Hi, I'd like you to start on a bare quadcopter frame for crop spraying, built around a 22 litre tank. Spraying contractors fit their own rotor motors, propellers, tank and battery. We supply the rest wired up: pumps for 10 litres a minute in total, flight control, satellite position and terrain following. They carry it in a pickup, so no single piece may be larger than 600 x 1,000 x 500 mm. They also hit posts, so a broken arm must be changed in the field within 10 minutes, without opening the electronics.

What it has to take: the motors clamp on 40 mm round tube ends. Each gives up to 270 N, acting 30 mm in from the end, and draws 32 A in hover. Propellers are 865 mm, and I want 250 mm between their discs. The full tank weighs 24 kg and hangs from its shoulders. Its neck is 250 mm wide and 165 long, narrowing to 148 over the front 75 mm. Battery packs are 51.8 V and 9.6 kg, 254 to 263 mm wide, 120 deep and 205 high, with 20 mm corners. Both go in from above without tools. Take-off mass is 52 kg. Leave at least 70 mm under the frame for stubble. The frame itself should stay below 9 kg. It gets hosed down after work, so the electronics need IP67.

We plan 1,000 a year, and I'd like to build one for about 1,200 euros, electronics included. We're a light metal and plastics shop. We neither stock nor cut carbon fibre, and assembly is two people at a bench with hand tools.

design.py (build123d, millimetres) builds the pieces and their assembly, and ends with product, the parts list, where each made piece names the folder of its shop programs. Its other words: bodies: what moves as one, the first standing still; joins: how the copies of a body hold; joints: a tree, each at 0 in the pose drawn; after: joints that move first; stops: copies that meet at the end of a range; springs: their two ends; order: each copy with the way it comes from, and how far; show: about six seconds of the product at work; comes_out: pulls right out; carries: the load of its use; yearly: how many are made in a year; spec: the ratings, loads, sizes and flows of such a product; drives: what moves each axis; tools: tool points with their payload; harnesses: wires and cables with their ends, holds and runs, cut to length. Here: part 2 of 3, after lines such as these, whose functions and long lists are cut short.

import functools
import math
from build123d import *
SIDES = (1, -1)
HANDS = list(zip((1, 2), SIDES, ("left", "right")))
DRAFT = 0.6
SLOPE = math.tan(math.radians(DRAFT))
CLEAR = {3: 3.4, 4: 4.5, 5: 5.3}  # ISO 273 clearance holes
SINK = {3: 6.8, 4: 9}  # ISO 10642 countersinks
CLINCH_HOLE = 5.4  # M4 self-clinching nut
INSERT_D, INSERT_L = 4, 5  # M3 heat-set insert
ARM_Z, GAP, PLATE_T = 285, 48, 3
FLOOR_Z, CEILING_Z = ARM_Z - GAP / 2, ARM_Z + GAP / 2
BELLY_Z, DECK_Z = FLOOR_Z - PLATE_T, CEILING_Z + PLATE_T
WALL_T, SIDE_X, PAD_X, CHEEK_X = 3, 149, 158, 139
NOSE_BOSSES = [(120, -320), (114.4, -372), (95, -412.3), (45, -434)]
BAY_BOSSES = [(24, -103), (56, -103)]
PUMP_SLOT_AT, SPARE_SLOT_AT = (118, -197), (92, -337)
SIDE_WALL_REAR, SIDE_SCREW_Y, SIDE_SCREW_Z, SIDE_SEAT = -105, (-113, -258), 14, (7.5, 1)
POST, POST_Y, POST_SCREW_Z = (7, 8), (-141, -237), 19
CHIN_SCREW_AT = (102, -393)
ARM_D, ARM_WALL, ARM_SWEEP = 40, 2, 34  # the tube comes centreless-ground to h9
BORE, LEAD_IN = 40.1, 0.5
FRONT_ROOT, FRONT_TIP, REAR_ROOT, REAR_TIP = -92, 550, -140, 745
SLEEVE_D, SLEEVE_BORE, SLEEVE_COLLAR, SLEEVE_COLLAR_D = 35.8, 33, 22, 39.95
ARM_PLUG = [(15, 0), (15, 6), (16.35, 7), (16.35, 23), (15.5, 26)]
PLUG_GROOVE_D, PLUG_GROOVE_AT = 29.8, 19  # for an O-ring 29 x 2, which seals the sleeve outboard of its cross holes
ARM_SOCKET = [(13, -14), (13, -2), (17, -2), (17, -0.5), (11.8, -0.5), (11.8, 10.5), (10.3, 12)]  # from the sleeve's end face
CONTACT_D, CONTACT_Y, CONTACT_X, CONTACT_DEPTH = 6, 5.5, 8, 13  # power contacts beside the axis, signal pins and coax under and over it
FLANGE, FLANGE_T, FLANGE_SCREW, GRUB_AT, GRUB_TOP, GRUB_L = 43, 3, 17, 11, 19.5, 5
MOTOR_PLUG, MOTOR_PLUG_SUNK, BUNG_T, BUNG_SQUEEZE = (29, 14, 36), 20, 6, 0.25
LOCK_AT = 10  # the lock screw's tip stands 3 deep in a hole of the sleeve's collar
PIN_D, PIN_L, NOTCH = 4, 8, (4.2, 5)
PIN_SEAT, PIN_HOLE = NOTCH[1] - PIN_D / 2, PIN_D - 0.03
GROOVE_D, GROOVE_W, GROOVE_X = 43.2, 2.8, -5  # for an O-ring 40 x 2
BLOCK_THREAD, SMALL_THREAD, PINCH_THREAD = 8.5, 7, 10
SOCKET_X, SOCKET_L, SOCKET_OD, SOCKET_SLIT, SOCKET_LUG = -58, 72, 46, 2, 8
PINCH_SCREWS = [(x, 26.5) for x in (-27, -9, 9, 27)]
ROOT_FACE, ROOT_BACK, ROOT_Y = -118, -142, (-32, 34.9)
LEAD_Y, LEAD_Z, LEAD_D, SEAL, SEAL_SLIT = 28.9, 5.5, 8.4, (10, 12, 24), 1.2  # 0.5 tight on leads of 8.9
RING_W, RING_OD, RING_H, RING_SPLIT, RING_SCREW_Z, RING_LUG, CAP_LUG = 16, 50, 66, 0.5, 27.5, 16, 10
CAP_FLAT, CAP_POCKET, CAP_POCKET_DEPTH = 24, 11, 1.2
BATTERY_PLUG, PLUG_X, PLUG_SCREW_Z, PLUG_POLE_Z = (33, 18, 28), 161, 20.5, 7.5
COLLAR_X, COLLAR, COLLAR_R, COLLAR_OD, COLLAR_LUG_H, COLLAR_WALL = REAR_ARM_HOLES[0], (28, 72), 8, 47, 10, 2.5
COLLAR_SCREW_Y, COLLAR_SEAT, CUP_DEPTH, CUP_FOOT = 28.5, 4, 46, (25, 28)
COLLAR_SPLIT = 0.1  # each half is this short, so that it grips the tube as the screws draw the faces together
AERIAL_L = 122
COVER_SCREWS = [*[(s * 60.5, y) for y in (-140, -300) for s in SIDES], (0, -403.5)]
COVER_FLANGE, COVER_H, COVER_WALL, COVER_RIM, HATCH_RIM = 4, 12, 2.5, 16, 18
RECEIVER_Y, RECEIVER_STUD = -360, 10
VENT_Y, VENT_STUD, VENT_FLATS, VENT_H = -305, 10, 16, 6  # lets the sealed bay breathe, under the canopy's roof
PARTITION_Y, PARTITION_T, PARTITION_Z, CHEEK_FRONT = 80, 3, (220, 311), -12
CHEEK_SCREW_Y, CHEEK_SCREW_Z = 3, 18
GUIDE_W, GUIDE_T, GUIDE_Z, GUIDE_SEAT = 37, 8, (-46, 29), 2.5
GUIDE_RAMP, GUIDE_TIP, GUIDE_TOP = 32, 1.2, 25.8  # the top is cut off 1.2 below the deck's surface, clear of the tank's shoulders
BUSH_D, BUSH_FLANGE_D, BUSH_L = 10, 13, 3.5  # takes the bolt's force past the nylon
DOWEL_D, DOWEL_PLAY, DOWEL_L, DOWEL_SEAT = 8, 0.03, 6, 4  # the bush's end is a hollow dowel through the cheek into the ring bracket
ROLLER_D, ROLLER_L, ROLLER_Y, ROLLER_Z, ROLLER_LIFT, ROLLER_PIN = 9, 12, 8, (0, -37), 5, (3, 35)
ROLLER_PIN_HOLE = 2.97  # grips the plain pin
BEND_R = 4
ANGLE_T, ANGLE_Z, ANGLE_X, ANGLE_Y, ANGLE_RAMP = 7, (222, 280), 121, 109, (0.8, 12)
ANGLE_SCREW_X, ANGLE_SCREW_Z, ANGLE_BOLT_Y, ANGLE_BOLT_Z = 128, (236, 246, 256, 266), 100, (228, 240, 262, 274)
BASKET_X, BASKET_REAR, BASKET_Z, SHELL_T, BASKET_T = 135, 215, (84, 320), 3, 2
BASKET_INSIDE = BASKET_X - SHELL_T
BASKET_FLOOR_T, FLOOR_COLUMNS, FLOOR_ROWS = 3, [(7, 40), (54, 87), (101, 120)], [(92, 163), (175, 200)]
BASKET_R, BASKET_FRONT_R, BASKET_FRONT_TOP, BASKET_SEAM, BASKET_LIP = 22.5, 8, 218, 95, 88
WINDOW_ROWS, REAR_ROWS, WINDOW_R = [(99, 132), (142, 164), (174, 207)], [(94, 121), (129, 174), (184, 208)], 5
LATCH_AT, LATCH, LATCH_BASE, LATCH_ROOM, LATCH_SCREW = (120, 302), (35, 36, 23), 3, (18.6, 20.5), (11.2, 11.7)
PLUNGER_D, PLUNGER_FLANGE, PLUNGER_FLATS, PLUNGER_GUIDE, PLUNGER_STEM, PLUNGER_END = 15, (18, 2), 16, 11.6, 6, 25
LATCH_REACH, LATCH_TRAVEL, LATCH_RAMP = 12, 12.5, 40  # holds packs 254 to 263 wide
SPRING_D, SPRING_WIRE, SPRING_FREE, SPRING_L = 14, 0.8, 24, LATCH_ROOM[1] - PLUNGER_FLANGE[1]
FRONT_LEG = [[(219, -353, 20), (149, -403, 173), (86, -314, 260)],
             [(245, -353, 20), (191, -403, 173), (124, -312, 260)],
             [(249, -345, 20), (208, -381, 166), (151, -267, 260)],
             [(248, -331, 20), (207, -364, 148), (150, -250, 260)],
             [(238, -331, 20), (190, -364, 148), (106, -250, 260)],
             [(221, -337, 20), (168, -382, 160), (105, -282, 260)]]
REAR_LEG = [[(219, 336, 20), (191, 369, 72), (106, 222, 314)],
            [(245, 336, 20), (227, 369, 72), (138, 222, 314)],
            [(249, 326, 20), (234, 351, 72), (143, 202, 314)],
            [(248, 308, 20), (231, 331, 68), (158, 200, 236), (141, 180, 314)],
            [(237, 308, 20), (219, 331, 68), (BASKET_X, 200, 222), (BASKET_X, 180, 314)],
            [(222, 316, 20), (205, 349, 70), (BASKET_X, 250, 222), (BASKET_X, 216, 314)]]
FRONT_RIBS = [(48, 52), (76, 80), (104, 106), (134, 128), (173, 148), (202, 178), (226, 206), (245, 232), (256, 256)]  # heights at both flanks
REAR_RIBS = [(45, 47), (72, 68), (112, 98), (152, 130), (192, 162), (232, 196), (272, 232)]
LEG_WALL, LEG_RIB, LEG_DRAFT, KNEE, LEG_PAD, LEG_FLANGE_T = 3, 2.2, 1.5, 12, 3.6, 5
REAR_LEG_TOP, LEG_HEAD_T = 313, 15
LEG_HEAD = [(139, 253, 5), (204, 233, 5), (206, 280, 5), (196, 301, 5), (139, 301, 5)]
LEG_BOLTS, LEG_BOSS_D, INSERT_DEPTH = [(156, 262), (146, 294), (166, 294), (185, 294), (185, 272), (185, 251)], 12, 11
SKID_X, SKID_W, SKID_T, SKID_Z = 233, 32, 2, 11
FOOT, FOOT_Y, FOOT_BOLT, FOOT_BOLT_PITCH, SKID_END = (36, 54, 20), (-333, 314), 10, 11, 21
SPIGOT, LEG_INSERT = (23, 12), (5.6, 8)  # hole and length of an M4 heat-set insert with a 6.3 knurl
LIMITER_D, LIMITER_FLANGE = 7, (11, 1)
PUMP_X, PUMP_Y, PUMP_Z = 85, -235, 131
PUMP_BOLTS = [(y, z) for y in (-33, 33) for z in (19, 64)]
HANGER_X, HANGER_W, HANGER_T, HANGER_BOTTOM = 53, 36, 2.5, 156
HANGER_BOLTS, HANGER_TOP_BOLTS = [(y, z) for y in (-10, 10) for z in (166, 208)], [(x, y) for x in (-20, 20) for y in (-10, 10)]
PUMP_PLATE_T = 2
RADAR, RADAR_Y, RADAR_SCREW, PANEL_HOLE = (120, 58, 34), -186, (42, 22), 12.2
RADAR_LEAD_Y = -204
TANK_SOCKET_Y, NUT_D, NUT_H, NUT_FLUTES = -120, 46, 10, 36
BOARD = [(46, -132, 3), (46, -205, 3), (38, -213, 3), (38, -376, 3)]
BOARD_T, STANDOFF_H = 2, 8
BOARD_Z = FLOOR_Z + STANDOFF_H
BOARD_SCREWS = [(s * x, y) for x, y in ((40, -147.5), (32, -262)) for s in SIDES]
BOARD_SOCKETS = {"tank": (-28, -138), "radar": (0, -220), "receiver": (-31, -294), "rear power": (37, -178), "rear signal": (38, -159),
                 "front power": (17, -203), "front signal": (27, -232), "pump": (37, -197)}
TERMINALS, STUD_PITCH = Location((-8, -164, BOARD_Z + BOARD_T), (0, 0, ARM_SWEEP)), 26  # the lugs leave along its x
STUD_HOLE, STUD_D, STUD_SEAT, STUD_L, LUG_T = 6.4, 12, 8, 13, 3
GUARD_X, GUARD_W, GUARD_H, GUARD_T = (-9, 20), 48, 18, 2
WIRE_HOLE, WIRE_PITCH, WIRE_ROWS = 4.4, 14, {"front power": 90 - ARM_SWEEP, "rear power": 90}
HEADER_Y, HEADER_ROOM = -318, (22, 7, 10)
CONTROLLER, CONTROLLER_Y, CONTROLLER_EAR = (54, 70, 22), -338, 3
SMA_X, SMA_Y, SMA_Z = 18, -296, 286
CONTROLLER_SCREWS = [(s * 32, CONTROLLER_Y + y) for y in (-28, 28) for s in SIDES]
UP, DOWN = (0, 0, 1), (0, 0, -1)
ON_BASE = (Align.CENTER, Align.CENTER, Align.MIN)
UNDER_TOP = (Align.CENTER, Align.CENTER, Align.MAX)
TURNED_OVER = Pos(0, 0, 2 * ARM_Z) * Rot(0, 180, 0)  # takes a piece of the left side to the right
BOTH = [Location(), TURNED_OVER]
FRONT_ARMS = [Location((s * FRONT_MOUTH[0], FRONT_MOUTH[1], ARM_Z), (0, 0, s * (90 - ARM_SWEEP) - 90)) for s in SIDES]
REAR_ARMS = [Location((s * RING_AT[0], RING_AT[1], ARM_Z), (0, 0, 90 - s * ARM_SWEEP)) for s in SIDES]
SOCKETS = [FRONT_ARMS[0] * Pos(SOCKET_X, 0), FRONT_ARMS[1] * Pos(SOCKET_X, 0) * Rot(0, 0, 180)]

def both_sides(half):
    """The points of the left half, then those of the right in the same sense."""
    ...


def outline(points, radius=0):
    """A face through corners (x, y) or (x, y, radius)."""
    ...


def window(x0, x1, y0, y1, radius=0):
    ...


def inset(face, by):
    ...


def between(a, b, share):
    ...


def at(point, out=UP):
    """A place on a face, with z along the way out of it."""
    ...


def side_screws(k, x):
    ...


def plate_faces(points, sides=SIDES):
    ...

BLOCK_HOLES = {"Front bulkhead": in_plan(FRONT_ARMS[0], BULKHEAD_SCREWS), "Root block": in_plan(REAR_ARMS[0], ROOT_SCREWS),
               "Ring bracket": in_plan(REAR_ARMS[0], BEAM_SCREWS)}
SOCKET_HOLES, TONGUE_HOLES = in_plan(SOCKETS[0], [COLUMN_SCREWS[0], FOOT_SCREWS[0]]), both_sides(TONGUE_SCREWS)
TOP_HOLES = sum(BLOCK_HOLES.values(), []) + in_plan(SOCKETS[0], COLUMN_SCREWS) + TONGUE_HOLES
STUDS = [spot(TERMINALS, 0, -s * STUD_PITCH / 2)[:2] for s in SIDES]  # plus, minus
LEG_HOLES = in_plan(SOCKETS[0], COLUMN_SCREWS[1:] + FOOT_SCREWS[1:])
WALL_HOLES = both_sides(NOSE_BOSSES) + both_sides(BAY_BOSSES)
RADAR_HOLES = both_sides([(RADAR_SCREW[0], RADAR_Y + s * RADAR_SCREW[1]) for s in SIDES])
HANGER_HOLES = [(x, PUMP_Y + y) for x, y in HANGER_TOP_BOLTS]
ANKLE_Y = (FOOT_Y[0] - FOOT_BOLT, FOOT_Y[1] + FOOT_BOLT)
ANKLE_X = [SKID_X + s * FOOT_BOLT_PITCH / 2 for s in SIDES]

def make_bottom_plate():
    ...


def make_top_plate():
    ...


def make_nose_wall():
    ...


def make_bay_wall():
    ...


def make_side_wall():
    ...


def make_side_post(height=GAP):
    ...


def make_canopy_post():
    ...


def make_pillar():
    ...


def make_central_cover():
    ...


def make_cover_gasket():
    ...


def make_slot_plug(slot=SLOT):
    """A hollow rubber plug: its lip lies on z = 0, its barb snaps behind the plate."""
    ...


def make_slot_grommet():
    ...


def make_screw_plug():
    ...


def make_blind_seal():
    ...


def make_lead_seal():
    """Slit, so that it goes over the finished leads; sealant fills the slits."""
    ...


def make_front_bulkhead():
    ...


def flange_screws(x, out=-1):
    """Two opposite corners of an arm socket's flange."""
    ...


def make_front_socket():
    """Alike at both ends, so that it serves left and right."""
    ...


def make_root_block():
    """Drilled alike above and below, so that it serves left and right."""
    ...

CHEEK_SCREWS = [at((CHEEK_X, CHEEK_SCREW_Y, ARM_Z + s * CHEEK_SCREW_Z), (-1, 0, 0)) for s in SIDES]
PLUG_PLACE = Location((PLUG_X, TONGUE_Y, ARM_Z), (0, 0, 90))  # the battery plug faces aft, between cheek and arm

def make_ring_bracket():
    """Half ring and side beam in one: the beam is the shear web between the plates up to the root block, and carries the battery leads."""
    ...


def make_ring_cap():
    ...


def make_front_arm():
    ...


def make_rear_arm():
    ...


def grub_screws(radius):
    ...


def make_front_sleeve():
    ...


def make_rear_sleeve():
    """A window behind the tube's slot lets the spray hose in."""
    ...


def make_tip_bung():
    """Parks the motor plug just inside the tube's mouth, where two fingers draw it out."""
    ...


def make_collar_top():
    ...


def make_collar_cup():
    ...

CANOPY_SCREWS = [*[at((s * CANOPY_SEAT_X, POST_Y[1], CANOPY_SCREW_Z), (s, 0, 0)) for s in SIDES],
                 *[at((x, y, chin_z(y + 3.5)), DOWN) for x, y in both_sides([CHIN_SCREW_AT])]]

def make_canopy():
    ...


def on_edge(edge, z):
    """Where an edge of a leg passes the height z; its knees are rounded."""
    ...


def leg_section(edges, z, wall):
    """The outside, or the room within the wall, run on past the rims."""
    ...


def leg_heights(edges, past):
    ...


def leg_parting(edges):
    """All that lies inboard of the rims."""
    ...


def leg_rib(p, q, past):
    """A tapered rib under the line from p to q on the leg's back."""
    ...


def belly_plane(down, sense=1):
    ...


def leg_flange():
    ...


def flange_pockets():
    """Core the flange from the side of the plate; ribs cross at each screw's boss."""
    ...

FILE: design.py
@functools.cache
def leg_bodies(front):
    """A left leg's outer body, its ribbed room, and what lies inboard of its rims."""
    edges, ribs = (FRONT_LEG, FRONT_RIBS) if front else (REAR_LEG, REAR_RIBS)
    head, seat = outline(LEG_HEAD), Plane.YZ.offset(BASKET_X - 2)
    top = Plane.XY.offset(BELLY_Z) if front else Plane((BASKET_X, 0, REAR_LEG_TOP), z_dir=(3 * SLOPE, 0, 1))
    with BuildPart() as hull:
        add(Solid.make_loft([leg_section(edges, z, 0) for z in leg_heights(edges, 3)]))
        if not front:
            extrude(seat * head, LEG_HEAD_T + 2, taper=LEG_DRAFT)
        split(bisect_by=top, keep=Keep.BOTTOM)
        split(bisect_by=Plane.XY.offset(FOOT[2]))
    ends = [[on_edge(edges[k], z) + Vector(0, 0, z) for k, z in zip((1, 3), pair)] for pair in ribs]
    knee = ribs.index((edges[1][1][2], edges[3][1][2]))
    with BuildPart() as grid:
        add([leg_rib(p, q, 6) for p, q in ends])
        for low, high, share in ((0, knee, 0.5), (knee, -1, 0.35), (knee, -1, 0.65)):
            add(leg_rib(*[Vector(between(*ends[k], share)) for k in (low, high)], 0))
    with BuildPart() as room:
        add(Solid.make_loft([leg_section(edges, z, LEG_WALL) for z in leg_heights(edges, 3)]))
        if not front:
            extrude(seat.offset(-1) * inset(head, LEG_WALL), LEG_HEAD_T, dir=(1, 0, 0), taper=LEG_DRAFT)
            with Locations(*[at((BASKET_X - 4, y, z), (1, 0, 0)) for y, z in LEG_BOLTS]):
                Cone(LEG_BOSS_D / 2, LEG_BOSS_D / 2 + 0.5, 30, align=ON_BASE, mode=Mode.SUBTRACT)
        split(bisect_by=belly_plane(LEG_FLANGE_T + 0.7) if front else top.offset(-LEG_WALL), keep=Keep.BOTTOM)
        split(bisect_by=Plane((SKID_X, 0, FOOT[2] + LEG_PAD), z_dir=(-SLOPE, 0, 1)))
        add(grid.part, mode=Mode.SUBTRACT)
    return hull.part, room.part, leg_parting(edges)


def leg_spigot(front):
    with BuildPart() as spigot:
        with Locations(*[(x, ANKLE_Y[not front], FOOT[2]) for x in ANKLE_X]):  # two bosses, run together
            Cone(SPIGOT[1] / 2 - 0.12, SPIGOT[1] / 2, FOOT[2] - SKID_Z - SKID_T, align=UNDER_TOP)
    return spigot.part


def ankle_pins(front):
    return [Solid.make_cone(LEG_INSERT[0] / 2 + 0.03, LEG_INSERT[0] / 2 - 0.09, 12, Plane((x, ANKLE_Y[not front], SKID_Z + SKID_T - 1))) for x in ANKLE_X]


def root_pins(front):
    """Holes for a front leg's limiters or a rear leg's inserts; the first of these is cored right through."""
    if front:
        return [Solid.make_cone(LIMITER_D / 2 - 0.04, LIMITER_D / 2 + 0.04, LEG_FLANGE_T + 1, Plane((x, y, BELLY_Z - LEG_FLANGE_T))) for x, y in LEG_HOLES if x > 0]
    r, depths = LEG_INSERT[0] / 2 + 0.05, [LEG_HEAD_T, *[INSERT_DEPTH] * (len(LEG_BOLTS) - 1)]
    return [Solid.make_cone(r, r - SLOPE * (depth + 1), depth + 1, Plane.YZ.offset(BASKET_X - 1).shift_origin((BASKET_X - 1, *p))) for p, depth in zip(LEG_BOLTS, depths)]


@functools.cache
def make_leg(front):
    hull, room, inboard = leg_bodies(front)
    with BuildPart() as leg:
        add(hull)
        add(inboard, mode=Mode.SUBTRACT)
        add(room, mode=Mode.SUBTRACT)
        add(leg_spigot(front))
        if front:
            add(leg_flange())
            add(flange_pockets(), mode=Mode.SUBTRACT)
        add(ankle_pins(front) + root_pins(front), mode=Mode.SUBTRACT)
    return leg.part


def make_left_front_leg():
    return make_leg(True)


def make_right_front_leg():
    return mirror(make_leg(True), Plane.YZ)


def make_left_rear_leg():
    return make_leg(False)


def make_right_rear_leg():
    return mirror(make_leg(False), Plane.YZ)


def skid_slot():
    return Solid.make_box(SKID_W, FOOT[1], SKID_T, Plane((-SKID_W / 2, -SKID_END, SKID_Z)))


def make_foot():
    width, length, height = FOOT
    with BuildPart() as foot:
        with BuildSketch():
            RectangleRounded(width, length, 6)
        extrude(amount=height)
        fillet(foot.edges().group_by(Axis.Z)[-1], 2)
        with BuildSketch(Plane.YZ):
            add(outline(both_sides([(length / 2 - 10, 0), (length / 2 + 2, 5), (length / 2 + 2, height)])))
        extrude(amount=width, both=True, mode=Mode.INTERSECT)
        with BuildSketch(), Locations((0, -FOOT_BOLT)):
            SlotOverall(*SPIGOT)
        extrude(amount=height, mode=Mode.SUBTRACT)
        add(skid_slot(), mode=Mode.SUBTRACT)
    return foot.part


def make_skid():
    with BuildPart() as skid:
        extrude(window(-SKID_W / 2, SKID_W / 2, FOOT_Y[0] - SKID_END, FOOT_Y[1] + SKID_END, 3), SKID_T)
        with Locations(*[(x - SKID_X, y) for x in ANKLE_X for y in ANKLE_Y]):
            Hole(CLEAR[4] / 2)
    return skid.part


# ---------------------------------------------------------------- partition and battery basket

def channel(half, back, tips, t, radius):
    """The section of a sheet bent to a U: outer half width, y of the back's outer face and of the tips, outer radius."""
    inner = back + math.copysign(t, tips - back)
    return outline(both_sides([(half, back, radius), (half, tips, 0), (half - t, tips, 0), (half - t, inner, radius - t)]))


def partition_sheet():
    low, high = PARTITION_Z
    with BuildPart() as partition:
        extrude(Pos(0, 0, low) * channel(CHEEK_X, PARTITION_Y, CHEEK_FRONT, PARTITION_T, PARTITION_T + BEND_R), high - low)
        with BuildSketch(Plane.XZ):
            add([window(s * 62, s * 112, z0, z1, WINDOW_R) for s in SIDES for z0, z1 in ((229, 253), (263, 296))])
            add(window(-40, 40, 231, 248, 3))
            with Locations(*both_sides([(35, 262), (35, 296), (122, 296)])):
                Circle(3)
        extrude(amount=-2 * PARTITION_Y, mode=Mode.SUBTRACT)
        with BuildSketch(Plane.YZ):
            add(outline([(27, low - 2), (5, 241, 6), (CHEEK_FRONT - 2, 241), (CHEEK_FRONT - 2, low - 2)]))
            add([window(28, 42, 281, 299, 6.5), window(29, 41, 262, 277, 5.5), window(26, 42, 237, 256, 4)])
            with Locations((20, 233)):
                SlotOverall(10, 5, rotation=-45)
            with Locations(*[(50, z) for z in (227, 259, 295)]):
                Circle(CLEAR[3] / 2)
            with Locations(*[(CHEEK_SCREW_Y, ARM_Z + s * CHEEK_SCREW_Z) for s in SIDES]):
                Circle(DOWEL_D / 2 - 0.25)
        extrude(amount=2 * CHEEK_X, both=True, mode=Mode.SUBTRACT)
    return partition.part


BASKET_SCREWS = [at((x, PARTITION_Y - PARTITION_T, z), (0, -1, 0)) for x, z in both_sides([(ANGLE_SCREW_X, z) for z in ANGLE_SCREW_Z])]


def make_partition():
    with BuildPart() as partition:
        add(partition_sheet())
        with Locations(*BASKET_SCREWS):
            Hole(CLEAR[4] / 2, PARTITION_T)
        with Locations(*CHEEK_SCREWS):
            Hole(DOWEL_D / 2)
    return partition.part


def angle_section():
    x, y, t = BASKET_X, PARTITION_Y, ANGLE_T
    return outline([(ANGLE_X, y), (x + t, y, 4), (x + t, ANGLE_Y), (x, ANGLE_Y), (x, y + t, 1), (ANGLE_X, y + t)], 0.5)


ANGLE_MIDDLE, ANGLE_HALF = sum(ANGLE_Z) / 2, (ANGLE_Z[1] - ANGLE_Z[0]) / 2
ANGLE_THREADS = [*[at((ANGLE_SCREW_X, PARTITION_Y, z - ANGLE_MIDDLE), (0, -1, 0)) for z in ANGLE_SCREW_Z],
                 *[at((BASKET_X + ANGLE_T, ANGLE_BOLT_Y, z - ANGLE_MIDDLE), (1, 0, 0)) for z in ANGLE_BOLT_Z]]


def angle_ramp(s):
    """The line (y, z) of the ramp at one end, run on past the metal."""
    tip, heel = (PARTITION_Y + ANGLE_RAMP[0], s * ANGLE_HALF), (PARTITION_Y + ANGLE_T, s * (ANGLE_HALF - ANGLE_RAMP[1]))
    return between(tip, heel, -0.1), between(tip, heel, 1.3)


def make_partition_bracket():
    """The leg inside the basket is ramped at both ends, so that the battery slides past it."""
    with BuildPart() as bracket:
        extrude(angle_section(), ANGLE_HALF, both=True)
        with BuildSketch(Plane.YZ.offset(BASKET_X)):
            add([outline([tip, heel, (heel[0], tip[1])]) for tip, heel in map(angle_ramp, SIDES)])
        extrude(amount=ANGLE_X - BASKET_X, mode=Mode.SUBTRACT)
        with Locations(*ANGLE_THREADS):
            Hole(4 / 2, ANGLE_T)
    return bracket.part


def tank_guide_moulding():
    """Its cored back lies on z = 0."""
    screws = [(0, s * CHEEK_SCREW_Z) for s in SIDES]
    with BuildPart() as guide:
        extrude(window(-GUIDE_W / 2, GUIDE_W / 2, *GUIDE_Z, 3), GUIDE_T, taper=1)
        for y0, y1 in ((8, 18), (-29, -8)):
            extrude(window(3 - GUIDE_W / 2, GUIDE_W / 2 - 3, y0, y1, 1.5), GUIDE_T - 2.8, taper=1, mode=Mode.SUBTRACT)
        with Locations(*screws):
            Cone(9.2, 9.3, GUIDE_T - 1, align=ON_BASE)
        split(bisect_by=Plane((0, GUIDE_Z[1], GUIDE_TIP), z_dir=Vector(UP).rotate(Axis.X, -GUIDE_RAMP)), keep=Keep.BOTTOM)
        split(bisect_by=Plane((0, GUIDE_TOP, 0), z_dir=(0, 1, SLOPE)), keep=Keep.BOTTOM)
        with BuildSketch(), Locations(*[(s * ROLLER_Y, z) for s in SIDES for z in ROLLER_Z]):
            RectangleRounded(ROLLER_L + 0.8, ROLLER_D + 1.6, 0.6)
        extrude(amount=GUIDE_T, taper=1, mode=Mode.SUBTRACT)
        with Locations(*[(*p, GUIDE_SEAT) for p in screws]):
            Cone(BUSH_FLANGE_D / 2 + 0.2, BUSH_FLANGE_D / 2 + 0.3, GUIDE_T, align=ON_BASE, mode=Mode.SUBTRACT)
            Hole(BUSH_D / 2 + 0.15)
    return guide.part


def make_tank_guide():
    with BuildPart() as guide:
        add(tank_guide_moulding())
        with Locations(*[at((0, z, ROLLER_LIFT), (1, 0, 0)) for z in ROLLER_Z]):
            Hole(ROLLER_PIN_HOLE / 2)
    return guide.part


DOWEL_R = (DOWEL_D - DOWEL_PLAY) / 2
GUIDE_BUSH = [(DOWEL_R - 0.3, -DOWEL_L), (DOWEL_R, 0.3 - DOWEL_L), (DOWEL_R, 0), (BUSH_D / 2, 0), (BUSH_D / 2, GUIDE_SEAT),
              (BUSH_FLANGE_D / 2, GUIDE_SEAT), (BUSH_FLANGE_D / 2, BUSH_L)]


def make_guide_bush():
    with BuildPart() as bush:
        add(turned(GUIDE_BUSH))
        Hole(CLEAR[5] / 2)
    return bush.part


def make_roller():
    with BuildPart() as roller:
        Cone(ROLLER_D / 2, ROLLER_D / 2 - 0.15, ROLLER_L / 2, align=ON_BASE)
        mirror(about=Plane.XY)
        Hole(ROLLER_PIN[0] / 2 + 0.1)
    return roller.part


LATCH_PLACE = Plane((-BASKET_X, *LATCH_AT), (0, -1, 0), (-1, 0, 0)).location
LATCH_SCREWS = [LATCH_PLACE * at((s * LATCH_SCREW[0], s * LATCH_SCREW[1], -SHELL_T), DOWN) for s in SIDES]
BRACKET_BOLTS = [(ANGLE_BOLT_Y, z) for z in ANGLE_BOLT_Z]
SHELL_HOLES = LEG_BOLTS + BRACKET_BOLTS


def shell_screws(points, sides=SIDES):
    return [at((s * BASKET_INSIDE, *p), (-s, 0, 0)) for s in sides for p in points]


def basket_sheet():
    low, high = BASKET_Z
    front, rear = BASKET_SEAM + 6, BASKET_REAR - BASKET_R - 2 * SHELL_T
    with BuildPart() as shell:
        extrude(Pos(0, 0, low) * channel(BASKET_X, BASKET_REAR, BASKET_LIP, SHELL_T, BASKET_R), high - low)
        fillet(shell.edges().filter_by(Axis.X).group_by(Axis.Y)[0].group_by(Axis.Z)[-1], 12)
        with BuildSketch(Plane.YZ):
            add(window(PARTITION_Y, BASKET_SEAM, low, BASKET_FRONT_TOP))
            for z0, z1 in (*WINDOW_ROWS, (217, 241)):  # a slanting web parts each row
                top, bottom = 150 + 0.45 * (z1 - z0), 150 - 0.45 * (z1 - z0)
                start = front if z1 < BASKET_FRONT_TOP else ANGLE_Y + 1
                add(outline([(start, z0), (bottom - 6, z0), (top - 6, z1), (start, z1)], 4))
                add(outline([(151, z0), (rear, z0), (rear, z1), (top + 6, z1), (151, (z0 + z1) / 2 - 5)], 4))
            add(window(114, 125, 261, 269, 1.5))
            for d, point in ((9.5, LATCH_AT), (CLEAR[4], (116, 248))):
                with Locations(point):
                    Circle(d / 2)
        extrude(amount=BASKET_REAR, both=True, mode=Mode.SUBTRACT)
        with BuildSketch(Plane.XZ):
            add([window(s * 43, s * 72, z0, z1, 4) for s in SIDES for z0, z1 in ((260, 280.5), (284.5, 306))])
            add([window(s * 5, s * (BASKET_X - BASKET_R - 2 * SHELL_T), z0, z1, WINDOW_R) for s in SIDES for z0, z1 in REAR_ROWS])
            add(window(-23, 23, 218, 249, WINDOW_R))
            add([outline([(s * 33, 218), (s * 96, 218), (s * 96, 249), (s * 52, 249)], 4) for s in SIDES])
            with Locations(*both_sides([(44, 248)])):
                Circle(2.5)
        extrude(amount=BASKET_REAR, both=True, mode=Mode.SUBTRACT)
        with Locations(LATCH_PLACE):
            Hole(PLUNGER_D / 2 + 0.25, SHELL_T)
        with Locations(*LATCH_SCREWS):
            Hole(CLEAR[3] / 2, SHELL_T)
    return shell.part


def make_basket_shell():
    """Every screw is sunk, so that the walls are smooth for the battery."""
    with BuildPart() as shell:
        add(basket_sheet())
        for m, places in ((4, shell_screws(SHELL_HOLES)), (3, LATCH_SCREWS)):
            with Locations(*places):
                CounterSinkHole(CLEAR[m] / 2, SINK[m] / 2, SHELL_T, 90)
    return shell.part


def make_basket_front():
    with BuildPart() as front:
        section = channel(BASKET_INSIDE + BASKET_T, PARTITION_Y, BASKET_SEAM, BASKET_T, BASKET_FRONT_R)
        extrude(Pos(0, 0, BASKET_Z[0]) * section, BASKET_FRONT_TOP - BASKET_Z[0])
        with BuildSketch(Plane.XZ):
            add([window(s * x0, s * x1, z0, z1, WINDOW_R) for s in SIDES for x0, x1 in ((6, 42), (54, 121)) for z0, z1 in WINDOW_ROWS])
        extrude(amount=-BASKET_SEAM, mode=Mode.SUBTRACT)
    return front.part


def make_basket_floor():
    half = [(BASKET_INSIDE, PARTITION_Y + BASKET_T, BASKET_FRONT_R - BASKET_T), (BASKET_INSIDE, BASKET_REAR - SHELL_T, BASKET_R - SHELL_T)]
    with BuildPart() as floor:
        with BuildSketch():
            add(outline(both_sides(half)))
            add([window(s * x0, s * x1, *row, WINDOW_R) for s in SIDES for x0, x1 in FLOOR_COLUMNS for row in FLOOR_ROWS], mode=Mode.SUBTRACT)
        extrude(amount=BASKET_FLOOR_T)
    return floor.part


def make_latch_housing():
    """Its base lies on z = 0; a ribbed barrel holds plunger and spring."""
    width, height, depth = LATCH
    with BuildSketch() as room:
        Circle(LATCH_ROOM[0] / 2 + 0.1)
        Rectangle(PLUNGER_FLATS + 0.5, height, mode=Mode.INTERSECT)
    with BuildPart() as housing:
        with BuildSketch():
            RectangleRounded(width, height, 3)
        extrude(amount=depth, taper=DRAFT)
        with BuildSketch(Plane.XY.offset(depth)), GridLocations(width / 2 - 1.1, height / 2 - 1.1, 2, 2):
            RectangleRounded(width / 2 - 2.7, height / 2 - 2.7, 1.2)
        extrude(amount=LATCH_BASE - depth, taper=DRAFT, mode=Mode.SUBTRACT)
        Cone(LATCH_ROOM[0] / 2 + 2.2, LATCH_ROOM[0] / 2 + 2, depth, align=ON_BASE)
        extrude(room.face(), LATCH_ROOM[1], taper=DRAFT, mode=Mode.SUBTRACT)
        Hole(PLUNGER_STEM / 2 + 0.15)
        with Locations(*[(s * LATCH_SCREW[0], s * LATCH_SCREW[1]) for s in SIDES]):
            Hole(CLEAR[3] / 2, LATCH_BASE)
    return housing.part


PLUNGER = [(PLUNGER_D / 2, -SHELL_T - LATCH_REACH), (PLUNGER_D / 2, 0), (PLUNGER_FLANGE[0] / 2, 0),
           (PLUNGER_FLANGE[0] / 2, PLUNGER_FLANGE[1]), (PLUNGER_GUIDE / 2, PLUNGER_FLANGE[1]), (PLUNGER_GUIDE / 2, LATCH_ROOM[1] - LATCH_TRAVEL),
           (PLUNGER_STEM / 2, LATCH_ROOM[1] - LATCH_TRAVEL), (PLUNGER_STEM / 2, PLUNGER_END - LEAD_IN), (PLUNGER_STEM / 2 - LEAD_IN, PLUNGER_END)]
RAMP = Plane((0, PLUNGER_D / 2, -SHELL_T), z_dir=Vector(DOWN).rotate(Axis.X, LATCH_RAMP))


def turned(profile):
    """A solid of revolution about z from (radius, z) points."""
    return Solid.revolve(Plane.XZ * outline([(0, profile[0][1]), *profile, (0, profile[-1][1])]), 360, Axis.Z)


def make_latch_plunger():
    """The battery pushes the ramp aside as it drops in; the square underside keeps it down until the knob is pulled."""
    with BuildPart() as plunger:
        with BuildSketch(Plane.XZ):
            add(outline([(0, PLUNGER[0][1]), *PLUNGER, (0, PLUNGER[-1][1])]))
        revolve(axis=Axis.Z)
        split(bisect_by=RAMP, keep=Keep.BOTTOM)
        Box(PLUNGER_FLATS, 2 * PLUNGER_D, 2 * PLUNGER_END, mode=Mode.INTERSECT)  # the flats keep the ramp upward
        with Locations((0, 0, PLUNGER_END)):
            Hole(3 / 2, SMALL_THREAD)
    return plunger.part


def make_latch_spring():
    with BuildPart() as spring:
        Cylinder(SPRING_D / 2, SPRING_L, align=ON_BASE)
        Hole(SPRING_D / 2 - SPRING_WIRE)
    return spring.part


# ---------------------------------------------------------------- equipment

def make_pump_hanger():
    with BuildPart() as hanger:
        extrude(Plane.XZ * channel(HANGER_X, 0, HANGER_BOTTOM - BELLY_Z, HANGER_T, HANGER_T + BEND_R), HANGER_W / 2, both=True)
        with Locations(*HANGER_TOP_BOLTS, *[at((0, y, z - BELLY_Z), (1, 0, 0)) for y, z in HANGER_BOLTS]):
            Hole(CLEAR[4] / 2)
    return hanger.part


def make_pump_plate():
    """In the flat, x runs aft from the pump's axis and y up from the pump's foot."""
    with BuildPart() as plate:
        with BuildSketch() as blank:
            with BuildLine():
                Polyline((-55, 6), (-62, 86), (55, 86), (48, 6))
                ThreePointArc((48, 6), (-3.5, -6), (-55, 6))
            make_face()
            fillet(blank.vertices(), 8)
            with Locations(*[(-42, z) for z in (12, 42, 74)], (-26, 79), (42, 74), *[(y, z - PUMP_Z) for y, z in HANGER_BOLTS]):
                Circle(CLEAR[4] / 2, mode=Mode.SUBTRACT)
            with Locations(*PUMP_BOLTS):
                Circle(CLINCH_HOLE / 2, mode=Mode.SUBTRACT)
            with Locations((-3.5, 4)):
                SlotOverall(16, 7, mode=Mode.SUBTRACT)
        extrude(amount=PUMP_PLATE_T)
    return plate.part


def socket_nut_moulding():
    with BuildPart() as nut:
        Cone(NUT_D / 2, NUT_D / 2 - 0.2, NUT_H, align=ON_BASE)
        with PolarLocations(NUT_D / 2 + 0.4, NUT_FLUTES, 180 / NUT_FLUTES):
            Cone(1.1, 1.3, NUT_H, align=ON_BASE, mode=Mode.SUBTRACT)
        with BuildSketch(Plane.XZ):  # cored from the side of the plate
            add(outline([(9, 0), (19.3, 0), (19.1, NUT_H - 3, 1), (9.2, NUT_H - 3, 1)]))
        revolve(axis=Axis.Z, mode=Mode.SUBTRACT)
        Cone(5, 5.2, NUT_H, align=ON_BASE, mode=Mode.SUBTRACT)
    return nut.part


def make_socket_nut():
    with BuildPart() as nut:
        add(socket_nut_moulding())
        Hole(12 / 2)  # M12 x 1
    return nut.part


def board_blank():
    with BuildSketch() as blank:
        add(outline(both_sides(BOARD)))
        with Locations(*BOARD_SCREWS, *CONTROLLER_SCREWS):
            Circle(3.2 / 2, mode=Mode.SUBTRACT)
        with Locations((0, RADAR_LEAD_Y)):
            Circle(PANEL_HOLE / 2, mode=Mode.SUBTRACT)
    return blank.face()


def make_distribution_board():
    with BuildPart() as board:
        extrude(board_blank(), BOARD_T)
        with Locations(*STUDS):
            Hole(STUD_HOLE / 2)
        for name, turn in WIRE_ROWS.items():
            x, y = BOARD_SOCKETS[name]
            with Locations(*[Location((s * x, y, 0), (0, 0, s * turn)) for s in SIDES]), GridLocations(WIRE_PITCH, 0, 2, 1):
                Hole(WIRE_HOLE / 2)
    return board.part


def make_terminal_guard():
    """Covers the board under both battery lugs; each lug lies in a channel of its own, in which it cannot turn."""
    with BuildPart() as guard:
        extrude(window(*GUARD_X, -GUARD_W / 2, GUARD_W / 2, 0.8), GUARD_H, taper=DRAFT)
        with BuildSketch(Plane.XY.offset(GUARD_T)):
            add([window(2 * GUARD_X[0], 2 * GUARD_X[1], s * GUARD_T / 2, s * (GUARD_W / 2 - GUARD_T)) for s in SIDES])
        extrude(amount=GUARD_H, taper=-DRAFT, mode=Mode.SUBTRACT)
        with Locations(*[(0, s * STUD_PITCH / 2) for s in SIDES]):
            Hole(STUD_D / 2 + 0.15)
    return guard.part


# ---------------------------------------------------------------- bought parts

PUMP_ROTOR = [(14, 48), (14, 52), (3, 52), (3, 62), (15, 62), (15, 84), (3, 84), (3, 92)]


def make_pump():
    back = HANGER_X + PUMP_PLATE_T - PUMP_X
    with BuildPart() as pump:
        for z0, z1, size, r in ((0, 12, 50, 5), (12, 16, 53, 5), (16, 34, 51, 8), (34, 38, 54, 5), (38, 41, 51, 5), (41, 46, 54, 5)):
            extrude(Pos(0, 0, z0) * window(-size / 2, size / 2, -size / 2, size / 2, r), z1 - z0)
        add(turned([(24, 46), (24, 55), (27.5, 55), (27.5, 65), (24.5, 65), (24.5, 90), (22.5, 92)]))
        with Locations((24, 0, 46)):
            Box(8, 10, 20)
        with Locations(at((20, 0, 12), (1, 0, 0)), at((0, 20, 8), (0, 1, 0))):  # hose ports
            Cylinder(5, 18, align=ON_BASE)
            Cylinder(3.2, 18, align=ON_BASE, mode=Mode.SUBTRACT)
        with BuildSketch(Plane.YZ.offset(back)):
            with Locations(*{(0, z) for _, z in PUMP_BOLTS}):
                SlotOverall(78, 12)
            with Locations(*PUMP_BOLTS):
                Circle(CLEAR[4] / 2, mode=Mode.SUBTRACT)
        extrude(amount=6)
        add(turned([(r + (0.03 if r == 3 else 0.5), z) for r, z in PUMP_ROTOR]), mode=Mode.SUBTRACT)
    return pump.part


def make_radar():
    with BuildPart() as radar:
        with BuildSketch():
            RectangleRounded(*RADAR[:2], 3)
        extrude(amount=-RADAR[2])
        with Locations(*[(s * RADAR[0] / 2, 0, -7) for s in SIDES]):
            Box(3, 13, 10, mode=Mode.SUBTRACT)
        with Locations(*[(x, y - RADAR_Y) for x, y in RADAR_HOLES]):
            Hole(3 / 2, 7)
    return radar.part


def make_tank_socket():
    with BuildPart() as socket:
        add(turned([(6, -25), (6, 0), (9, 0), (9, 3), (6, 3), (6, 7)]))
        with Locations((0, 0, -25)):
            Hole(4.5, 9)
    return socket.part


def make_flight_controller():
    width, length, height = CONTROLLER
    with BuildPart() as controller:
        with BuildSketch():
            RectangleRounded(width, length, 5)
        extrude(amount=height)
        chamfer(controller.edges().group_by(Axis.Z)[-1], 1.5)
        with BuildSketch():
            with Locations(*{(0, y - CONTROLLER_Y) for _, y in CONTROLLER_SCREWS}):
                SlotOverall(72, 8)
            with Locations(*[(x, y - CONTROLLER_Y) for x, y in CONTROLLER_SCREWS]):
                Circle(CLEAR[3] / 2, mode=Mode.SUBTRACT)
        extrude(amount=CONTROLLER_EAR)
        with Locations((0, HEADER_Y - CONTROLLER_Y)):  # the socket for the board's 2 x 8 header of 2.54 pitch
            Box(*HEADER_ROOM, align=ON_BASE, mode=Mode.SUBTRACT)
        with Locations(*[at((s * SMA_X, SMA_Y - CONTROLLER_Y, SMA_Z - BOARD_Z - BOARD_T), (0, 1, 0)) for s in SIDES]):  # SMA sockets
            Cylinder(3.15, 8, align=UNDER_TOP)
    return controller.part


def make_receiver():
    return turned([(6, -RECEIVER_STUD), (6, 0), (28, 0), (28, 10), (25, 16), (16, 19)])


def make_vent():
    with BuildPart() as vent:
        add(turned([(5.2, -VENT_STUD), (6, 0.8 - VENT_STUD), (6, 0), (7.5, 0), (7.5, VENT_H - 1), (6.5, VENT_H)]))
        with BuildSketch():
            RegularPolygon(VENT_FLATS / 2, 6, major_radius=False)
        extrude(amount=VENT_H / 2)
        with Locations((0, 0, -VENT_STUD)):
            Hole(3.5, VENT_STUD + VENT_H / 2)  # up to the membrane
    return vent.part


def make_terminal_stud():
    top, spigot = STUD_SEAT + STUD_L, STUD_HOLE / 2 - 0.05
    return turned([(spigot - 0.3, -BOARD_T - 1), (spigot, -BOARD_T), (spigot, 0), (STUD_D / 2, 0), (STUD_D / 2, STUD_SEAT), (3, STUD_SEAT), (3, top - 0.6), (2.4, top)])


def make_arm_plug():
    with BuildPart() as plug:
        add(turned(ARM_PLUG))
        with BuildSketch(Plane.XZ):
            add(window(PLUG_GROOVE_D / 2, SLEEVE_BORE / 2, PLUG_GROOVE_AT - GROOVE_W / 2, PLUG_GROOVE_AT + GROOVE_W / 2))
        revolve(axis=Axis.Z, mode=Mode.SUBTRACT)
        add(turned([(13.5, 0), (12, 1.5), (12, CONTACT_DEPTH)]), mode=Mode.SUBTRACT)
        with Locations(*[(0, s * CONTACT_Y, CONTACT_DEPTH) for s in SIDES]):
            Cylinder(CONTACT_D / 2, CONTACT_DEPTH - 3, align=UNDER_TOP)
        with Locations(*grub_screws(GRUB_TOP)):
            Hole(2.1, GRUB_L)
    return plug.part

def make_arm_socket():
    with BuildPart() as socket:
        add(turned(ARM_SOCKET))
        with BuildSketch(Plane.XY.offset(ARM_SOCKET[1][1])):
            RectangleRounded(FLANGE, FLANGE, 4)
            with GridLocations(2 * FLANGE_SCREW, 2 * FLANGE_SCREW, 2, 2):
                Circle(CLEAR[3] / 2, mode=Mode.SUBTRACT)
        extrude(amount=-FLANGE_T)
        with Locations(*[(0, s * CONTACT_Y, CONTACT_DEPTH) for s in SIDES]):
            Hole(CONTACT_D / 2 + 0.02, CONTACT_DEPTH - 1)
    return socket.part


def make_motor_plug():
    with BuildPart() as plug:
        with BuildSketch():
            SlotOverall(*MOTOR_PLUG[:2], rotation=90)
        extrude(amount=MOTOR_PLUG[2])
        with Locations(*[(0, s * 8, MOTOR_PLUG[2]) for s in SIDES]):
            Hole(3.5, 14)
    return plug.part


def make_battery_plug():
    height, width, length = BATTERY_PLUG
    with BuildPart() as plug:
        for size, depth in ((GAP, FLANGE_T), (height, length)):
            with BuildSketch(Plane.YZ):
                SlotOverall(size, width, rotation=90)
            extrude(amount=depth)
        with Locations(*[at((length, 0, s * PLUG_POLE_Z), (1, 0, 0)) for s in SIDES]):
            Hole(6.7, 16)
            Cylinder(5, 16, align=UNDER_TOP)
        with Locations(*[at((0, 0, s * PLUG_SCREW_Z), (1, 0, 0)) for s in SIDES]):
            Hole(CLEAR[3] / 2)
    return plug.part


def make_aerial():
    rings = [(r, -AERIAL_L + z + dz) for z in (4, 8, 12) for r, dz in ((3.8, 0), (3.3, 0.5), (3.8, 1))]
    return turned([(3, -AERIAL_L), (3.8, 1 - AERIAL_L), *rings, (5.5, -16), (7, -6), (12, -6), (15, -1), (15, 0), (4, 0), (4, 8)])


def make_screw(standard, m, length):
    head = {"ISO4762": [({3: 2.75, 4: 3.5, 5: 4.25}[m] - dr, z) for dr, z in ((0, 0), (0, 0.9 * m), (0.1 * m, m))],
            "ISO7380": [(0.95 * m, 0), (0.95 * m, 0.08 * m), (0.86 * m, 0.22 * m), (0.66 * m, 0.41 * m), (0.39 * m, 0.55 * m)],
            "ISO10642": [(1.12 * m, 0)]}[standard]
    neck = -0.62 * m if standard == "ISO10642" else 0
    key = {3: 2.5, 4: 3, 5: 4}[m] if standard == "ISO4762" else {3: 2, 4: 2.5, 5: 3}[m]
    with BuildPart() as screw:
        add(turned([(0.39 * m, -length), (m / 2, 0.12 * m - length), (m / 2, neck), *head]))
        with BuildSketch(Plane.XY.offset(head[-1][1])):
            RegularPolygon(key / 2, 6, major_radius=False)
        extrude(amount=-0.4 * m, mode=Mode.SUBTRACT)
    return screw.part


def make_thumb_screw():
    with BuildPart() as screw:
        add(turned([(1.2, -6), (1.5, -5.7), (1.5, 0), (5.7, 0), (6, 0.3), (6, 2.2), (5.7, 2.5)]))
        with PolarLocations(6, 34):
            Box(0.6, 0.6, 2.5, rotation=(0, 0, 45), align=ON_BASE, mode=Mode.SUBTRACT)
    return screw.part


def make_nut(m, flats, height, overall=0):
    with BuildPart() as nut:
        with BuildSketch():
            RegularPolygon(flats / 2, 6, major_radius=False)
        extrude(amount=height)
        if overall:
            Cylinder(0.45 * flats, overall, align=ON_BASE)
        Hole(m / 2)
    return nut.part


def make_terminal_nut():
    with BuildPart() as nut:
        Cylinder(7, 1.5, align=ON_BASE)
        add(make_nut(6, 10, 7.5))
        Hole(6 / 2)
    return nut.part


def make_grub_screw():
    with BuildPart() as screw:
        add(turned([(1.25, -GRUB_L), (2, 0.75 - GRUB_L), (2, 0)]))
        with BuildSketch():
            RegularPolygon(1, 6, major_radius=False)
        extrude(amount=-2, mode=Mode.SUBTRACT)
    return screw.part


def make_bush(m, profile):
    with BuildPart() as bush:
        add(turned(profile))
        Hole(m / 2)
    return bush.part


def make_pin(d, length):
    return turned([(0.4 * d, 0), (d / 2, 0.1 * d), (d / 2, length - 0.1 * d), (0.4 * d, length)])


# ---------------------------------------------------------------- where the fasteners sit

FASTENERS = {}


def fit(piece, job, places):
    FASTENERS.setdefault(piece, []).extend((job, place) for place in places)


def bolt(screw, nut, job, heads, grip):
    fit(screw, job, heads)
    fit(nut, f"{job} nuts", [head * Pos(0, 0, -grip) * Rot(180, 0, 0) for head in heads])


def placed(piece, shape):
    return [place * shape for _, place in FASTENERS[piece]]


GUIDES = [Plane((s * (CHEEK_X - PARTITION_T), CHEEK_SCREW_Y, ARM_Z), (0, -s, 0), (-s, 0, 0)).location for s in SIDES]
PUMPS = [Location((s * PUMP_X, PUMP_Y, PUMP_Z), (0, 0, 90 - 90 * s)) for s in SIDES]
SCREW_PLUGS = [place * Pos(0, PINCH_SCREWS[0][1], DECK_Z - ARM_Z) for place in SOCKETS]
COLLARS = [arm * Pos(COLLAR_X, 0) for arm in REAR_ARMS]
SEAL_PLACE = REAR_ARMS[0] * Pos(ROOT_BACK + SEAL[0] / 2 + 4, LEAD_Y)
ARMS = {f"{hand} {end}": (arms[k - 1], root, tip) for end, arms, root, tip in (("front", FRONT_ARMS, FRONT_ROOT, FRONT_TIP), ("rear", REAR_ARMS, REAR_ROOT, REAR_TIP))
        for k, _, hand in HANDS}
ROOTS = [arm * Location((root, 0, 0), (0, 90, 0)) for arm, root, _ in ARMS.values()]  # z out along the tube, x downward
TIPS = [arm * Location((tip - MOTOR_PLUG_SUNK - MOTOR_PLUG[2], 0, 0), (0, 90, 0)) for arm, _, tip in ARMS.values()]
RECEIVER_PLACE, VENT_PLACE = (Pos(0, y, DECK_Z + COVER_H) for y in (RECEIVER_Y, VENT_Y))


def from_below(screw, copy, holes):
    fit(screw, f"under {copy}", [at((*p, BELLY_Z), DOWN) for p in holes])


for screw, holes in (("Countersunk screw M4x10", TOP_HOLES), ("Countersunk screw M3x8", WALL_HOLES)):
    fit(screw, "top plate", [at((*p, DECK_Z)) for p in holes])
fit("Countersunk screw M4x10", "chin pillars", [at((*p, DECK_Z)) for p in both_sides([CHIN_SCREW_AT])])
for k, s, _ in HANDS:
    for block, holes in {"Front socket": SOCKET_HOLES, **BLOCK_HOLES}.items():
        from_below("Countersunk screw M4x10", f"{block}-{k}", [p for p in holes if s * p[0] > 0])
    from_below("Button screw M4x10", f"Ring bracket-{k}", [p for p in TONGUE_HOLES if s * p[0] > 0])
for wall, bosses in (("Nose wall-1", NOSE_BOSSES), ("Bay wall-1", BAY_BOSSES)):
    from_below("Countersunk screw M3x8", wall, both_sides(bosses))
for k, p in enumerate(COVER_SCREWS, 1):
    from_below("Countersunk screw M4x10", f"Pillar-{k}", [p])
for k, p in enumerate(BOARD_SCREWS + CONTROLLER_SCREWS, 1):
    from_below("Countersunk screw M3x6", f"Standoff-{k}", [p])
for (name, (arm, root, _)), sleeve in zip(ARMS.items(), ROOTS):
    fit("Key pin", f"{name} pin", [arm * at((root + PIN_SEAT, 0, PIN_L - GAP / 2), DOWN)])
    fit("Arm lock", f"{name} lock", [arm * Pos(root + LOCK_AT, 0, DECK_Z - ARM_Z)])
    fit("Plug seal", f"{name} plug seal", [sleeve * Pos(0, 0, PLUG_GROOVE_AT)])
    fit("Set screw M4x5", f"{name} plug", [sleeve * place for place in grub_screws(GRUB_TOP)])
for job, bosses in (("nose inserts", NOSE_BOSSES), ("bay inserts", BAY_BOSSES)):
    fit("Insert", job, [Pos(0, 0, ARM_Z) * place for place in plate_faces(both_sides(bosses))])
fit("Standoff", "standoffs", [at((*p, FLOOR_Z)) for p in BOARD_SCREWS + CONTROLLER_SCREWS])
fit("Button screw M3x6", "board", [at((*p, BOARD_Z + BOARD_T)) for p in BOARD_SCREWS])
fit("Terminal stud", "studs", [at((*p, BOARD_Z + BOARD_T)) for p in STUDS])
fit("Terminal nut", "lugs", [at((*p, BOARD_Z + BOARD_T + STUD_SEAT + LUG_T)) for p in STUDS])
fit("Receiver nut", "receiver", [RECEIVER_PLACE * at((0, 0, -COVER_WALL), DOWN)])
fit("Vent nut", "vent", [VENT_PLACE * at((0, 0, -COVER_WALL), DOWN)])
fit("Button screw M3x8", "controller", [at((*p, BOARD_Z + BOARD_T + CONTROLLER_EAR)) for p in CONTROLLER_SCREWS])
fit("Button screw M3x8", "radar", [at((*p, FLOOR_Z)) for p in RADAR_HOLES])
fit("Button screw M3x8", "battery plug", [PLUG_PLACE * at((FLANGE_T, 0, s * PLUG_SCREW_Z), (1, 0, 0)) for s in SIDES])
fit("Cap screw M4x14", "cover", [at((*p, DECK_Z + COVER_FLANGE)) for p in COVER_SCREWS])
fit("Cap screw M4x10", "canopy", CANOPY_SCREWS[:2])
fit("Cap screw M4x14", "canopy", CANOPY_SCREWS[2:])
bolt("Button screw M4x12", "Lock nut M4", "hanger", [at((*p, FLOOR_Z)) for p in HANGER_HOLES], PLATE_T + HANGER_T)
bolt("Countersunk screw M3x12", "Lock nut M3", "latch", LATCH_SCREWS, LATCH_BASE + SHELL_T)
fit("Button screw M4x10", "basket", BASKET_SCREWS)
fit("Latch knob", "knob", [LATCH_PLACE * Pos(0, 0, PLUNGER_END)])
for k, (s, side) in enumerate(zip(SIDES, BOTH), 1):
    out, back = (s, 0, 0), (-s, 0, 0)
    fit("Button screw M3x8", f"front flange {k}", [SOCKETS[k - 1] * place for place in flange_screws(-s * (SOCKET_L / 2 + FLANGE_T), -s)])
    fit("Button screw M3x8", f"rear flange {k}", [side * REAR_ARMS[0] * place for place in flange_screws(ROOT_BACK - FLANGE_T)])
    fit("Arm seal", f"front seal {k}", [FRONT_ARMS[k - 1] * at((GROOVE_X, 0, 0), (1, 0, 0))])
    fit("Arm seal", f"rear seal {k}", [REAR_ARMS[k - 1] * at((ROOT_FACE + GROOVE_X, 0, 0), (1, 0, 0))])
    fit("Cap screw M4x16", f"front clamp {k}", [SOCKETS[k - 1] * Pos(*p, SOCKET_LUG) for p in PINCH_SCREWS])
    fit("Cap screw M4x16", f"rear clamp {k}", [side * REAR_ARMS[0] * at((0, CAP_POCKET_DEPTH - CAP_LUG, z * RING_SCREW_Z), (0, -1, 0)) for z in (s, -s)])
    fit("Button screw M3x8", "side walls", [side * place for place in side_screws(0, SIDE_X - SIDE_SEAT[1]) + side_screws(1, PAD_X - SIDE_SEAT[1])])
    fit("Button screw M3x8", f"posts {k}", [at((s * (SIDE_X - WALL_T), y, ARM_Z + z * POST_SCREW_Z), back) for y in POST_Y for z in SIDES])
    fit("Insert", f"collar inserts {k}", [COLLARS[k - 1] * Pos(0, y * COLLAR_SCREW_Y, -COLLAR_SPLIT) for y in SIDES])
    fit("Button screw M3x10", f"collar {k}", [COLLARS[k - 1] * Pos(0, y * COLLAR_SCREW_Y, COLLAR_SEAT) for y in SIDES])
    fit("Aerial nut", f"aerial {k}", [COLLARS[k - 1] * Pos(0, 0, COLLAR_WALL - CUP_DEPTH)])
    fit("Roller pin", f"roller pins {k}", [GUIDES[k - 1] * at((-ROLLER_PIN[1] / 2, z, ROLLER_LIFT), (1, 0, 0)) for z in ROLLER_Z])
    fit("Guide bush", "bushes", [side * place * Pos(0, 0, PARTITION_T) for place in CHEEK_SCREWS])
    fit("Button screw M5x20", "partition", [side * place * Pos(0, 0, PARTITION_T + BUSH_L) for place in CHEEK_SCREWS])
    fit("Countersunk screw M4x10", f"bracket {k}", shell_screws(BRACKET_BOLTS, [s]))
    fit("Countersunk screw M4x10", f"rear leg {k}", shell_screws(LEG_BOLTS, [s]))
    fit("Leg insert", f"rear head {k}", [at((s * BASKET_X, *p), back) for p in LEG_BOLTS])
    seats = [at((x, y, BELLY_Z - LEG_FLANGE_T), DOWN) for x, y in LEG_HOLES if s * x > 0]
    fit("Limiter", f"front head {k}", seats)
    fit("Cap screw M4x16", f"front leg {k}", [seat * Pos(0, 0, LIMITER_FLANGE[1]) for seat in seats])
    fit("Button screw M4x10", "skids", [at((s * x, y, SKID_Z), DOWN) for x in ANKLE_X for y in ANKLE_Y])
    for end, y in zip(("front", "rear"), ANKLE_Y):
        fit("Leg insert", f"{end} ankle {k}", [at((s * x, y, SKID_Z + SKID_T), DOWN) for x in ANKLE_X])
    bolt("Button screw M4x12", "Lock nut M4", "pump plates", [at((s * (HANGER_X + PUMP_PLATE_T), PUMP_Y + y, z), out) for y, z in HANGER_BOLTS], PUMP_PLATE_T + HANGER_T)
    bolt("Button screw M4x10", "Clinch nut", f"pump {k}", [at((s * (HANGER_X + PUMP_PLATE_T + 6), PUMP_Y + y, PUMP_Z + z), out) for y, z in PUMP_BOLTS], PUMP_PLATE_T + 6)


def copies(shape, places):
    return [place * shape for place in places]


def left_and_right(shape, left):
    return [side * left * shape for side in BOTH]


if __name__ == "__main__":
    assembly = Compound(children=[
        Pos(0, 0, BELLY_Z) * make_bottom_plate(),  # Bottom plate-1
        Pos(0, 0, CEILING_Z) * make_top_plate(),  # Top plate-1
        Pos(0, 0, ARM_Z) * make_nose_wall(),  # Nose wall-1
        Pos(0, 0, ARM_Z) * make_bay_wall(),  # Bay wall-1
        *left_and_right(make_side_wall(), Pos(0, 0, ARM_Z)),  # Side wall
        *copies(make_side_post(), [Pos(s * (SIDE_X + POST[0] / 2), POST_Y[0], FLOOR_Z) for s in SIDES]),  # Side post
        *copies(make_canopy_post(), [Pos(s * (SIDE_X + POST[0] / 2), POST_Y[1], FLOOR_Z) for s in SIDES]),  # Canopy post
        *copies(make_pillar(), [Pos(*p, FLOOR_Z) for p in COVER_SCREWS + both_sides([CHIN_SCREW_AT])]),  # Pillar
        Pos(0, 0, DECK_Z) * make_central_cover(),  # Central cover-1
        Pos(0, 0, DECK_Z) * make_cover_gasket(),  # Cover gasket-1
        *copies(make_slot_plug(), [Location((*p, BELLY_Z), (180, 0, 90)) for p in both_sides([SPARE_SLOT_AT])]),  # Slot plug
        *copies(make_slot_grommet(), [Location((*p, BELLY_Z), (180, 0, 90)) for p in both_sides([PUMP_SLOT_AT])]),  # Slot grommet
        *copies(make_screw_plug(), SCREW_PLUGS),  # Screw plug
        SEAL_PLACE * make_lead_seal(),  # Lead seal-1
        TURNED_OVER * SEAL_PLACE * make_blind_seal(),  # Blind seal-1
        *left_and_right(make_front_bulkhead(), FRONT_ARMS[0]),  # Front bulkhead
        *copies(make_front_socket(), SOCKETS),  # Front socket
        *left_and_right(make_root_block(), REAR_ARMS[0]),  # Root block
        *left_and_right(make_ring_bracket(), REAR_ARMS[0]),  # Ring bracket
        *left_and_right(make_ring_cap(), REAR_ARMS[0]),  # Ring cap
        *copies(make_front_arm(), FRONT_ARMS),  # Front arm
        *copies(make_rear_arm(), REAR_ARMS),  # Rear arm
        *copies(make_front_sleeve(), ROOTS[:2]),  # Front sleeve
        *copies(make_rear_sleeve(), ROOTS[2:]),  # Rear sleeve
        *copies(make_tip_bung(), TIPS),  # Tip bung
        *copies(make_collar_top(), COLLARS),  # Collar top
        *copies(make_collar_cup(), COLLARS),  # Collar cup
        Pos() * make_canopy(),  # Canopy-1
        Pos() * make_left_front_leg(),  # Left front leg-1
        Pos() * make_right_front_leg(),  # Right front leg-1
        Pos() * make_left_rear_leg(),  # Left rear leg-1
        Pos() * make_right_rear_leg(),  # Right rear leg-1
        *copies(make_foot(), [Location((s * SKID_X, y, 0), (0, 0, turn)) for s in SIDES for y, turn in zip(FOOT_Y, (0, 180))]),  # Foot
        *copies(make_skid(), [Pos(s * SKID_X, 0, SKID_Z) for s in SIDES]),  # Skid
        Pos() * make_partition(),  # Partition-1
        *copies(make_partition_bracket(), [Location((0, 0, ANGLE_MIDDLE), (0, turn, 0)) for turn in (0, 180)]),  # Partition bracket
        *copies(make_tank_guide(), GUIDES),  # Tank guide
        *placed("Guide bush", make_guide_bush()),  # Guide bush
        *copies(make_roller(), [guide * at((s * ROLLER_Y, z, ROLLER_LIFT), (1, 0, 0)) for guide in GUIDES for z in ROLLER_Z for s in SIDES]),  # Roller
        Pos() * make_basket_shell(),  # Basket shell-1
        Pos() * make_basket_front(),  # Basket front-1
        Pos(0, 0, BASKET_Z[0]) * make_basket_floor(),  # Basket floor-1
        LATCH_PLACE * make_latch_housing(),  # Latch housing-1
        LATCH_PLACE * make_latch_plunger(),  # Latch plunger-1
        LATCH_PLACE * Pos(0, 0, PLUNGER_FLANGE[1]) * make_latch_spring(),  # Latch spring-1
        Pos(0, PUMP_Y, BELLY_Z) * make_pump_hanger(),  # Pump hanger-1
        *copies(make_pump_plate(), [Plane((x, PUMP_Y, PUMP_Z), (0, 1, 0), (1, 0, 0)).location for x in (HANGER_X, -HANGER_X - PUMP_PLATE_T)]),  # Pump plate
        at((0, TANK_SOCKET_Y, BELLY_Z), DOWN) * make_socket_nut(),  # Socket nut-1
        Pos(0, 0, BOARD_Z) * make_distribution_board(),  # Distribution board-1
        TERMINALS * make_terminal_guard(),  # Terminal guard-1
        *copies(make_pump(), PUMPS),  # Pump
        *copies(turned(PUMP_ROTOR), PUMPS),  # Pump rotor
        Pos(0, RADAR_Y, BELLY_Z) * make_radar(),  # Terrain radar-1
        Pos(0, TANK_SOCKET_Y, FLOOR_Z) * make_tank_socket(),  # Tank socket-1
        Pos(0, CONTROLLER_Y, BOARD_Z + BOARD_T) * make_flight_controller(),  # Flight controller-1
        PLUG_PLACE * make_battery_plug(),  # Battery plug-1
        *copies(make_arm_socket(), ROOTS),  # Arm socket
        *copies(make_arm_plug(), ROOTS),  # Arm plug
        *copies(make_motor_plug(), TIPS),  # Motor plug
        RECEIVER_PLACE * make_receiver(),  # Satellite receiver-1
        *placed("Receiver nut", make_nut(12, 18, 6)),  # Receiver nut
        VENT_PLACE * make_vent(),  # Vent-1
        *placed("Vent nut", make_nut(12, 18, 6)),  # Vent nut
        *copies(make_aerial(), [place * Pos(0, 0, -CUP_DEPTH) for place in COLLARS]),  # Aerial
        *placed("Aerial nut", make_nut(8, 13, 4)),  # Aerial nut
        *placed("Arm seal", Solid.make_torus((ARM_D + GROOVE_D) / 4, 1)),  # Arm seal
        *placed("Plug seal", Solid.make_torus((SLEEVE_BORE + PLUG_GROOVE_D) / 4, 1)),  # Plug seal
        *placed("Key pin", make_pin(PIN_D, PIN_L)),  # Key pin
        *placed("Roller pin", make_pin(*ROLLER_PIN)),  # Roller pin
        *placed("Insert", make_bush(3, [(INSERT_D / 2, -INSERT_L), (INSERT_D / 2, 0)])),  # Insert
        *placed("Leg insert", make_bush(4, [(LEG_INSERT[0] / 2, -LEG_INSERT[1]), (LEG_INSERT[0] / 2, 0)])),  # Leg insert
        *placed("Clinch nut", make_bush(4, [(CLINCH_HOLE / 2, -0.9), (CLINCH_HOLE / 2, 0), (3.95, 0), (3.95, 2)])),  # Clinch nut
        *placed("Standoff", make_nut(3, 5.5, STANDOFF_H)),  # Standoff
        *placed("Lock nut M3", make_nut(3, 5.5, 2.4, 4)),  # Lock nut M3
        *placed("Lock nut M4", make_nut(4, 7, 3.2, 5)),  # Lock nut M4
        *placed("Limiter", make_bush(CLEAR[4], [(LIMITER_D / 2, -LEG_FLANGE_T), (LIMITER_D / 2, 0), *[(LIMITER_FLANGE[0] / 2, z) for z in (0, LIMITER_FLANGE[1])]])),  # Limiter
        *placed("Terminal nut", make_terminal_nut()),  # Terminal nut
        *placed("Terminal stud", make_terminal_stud()),  # Terminal stud
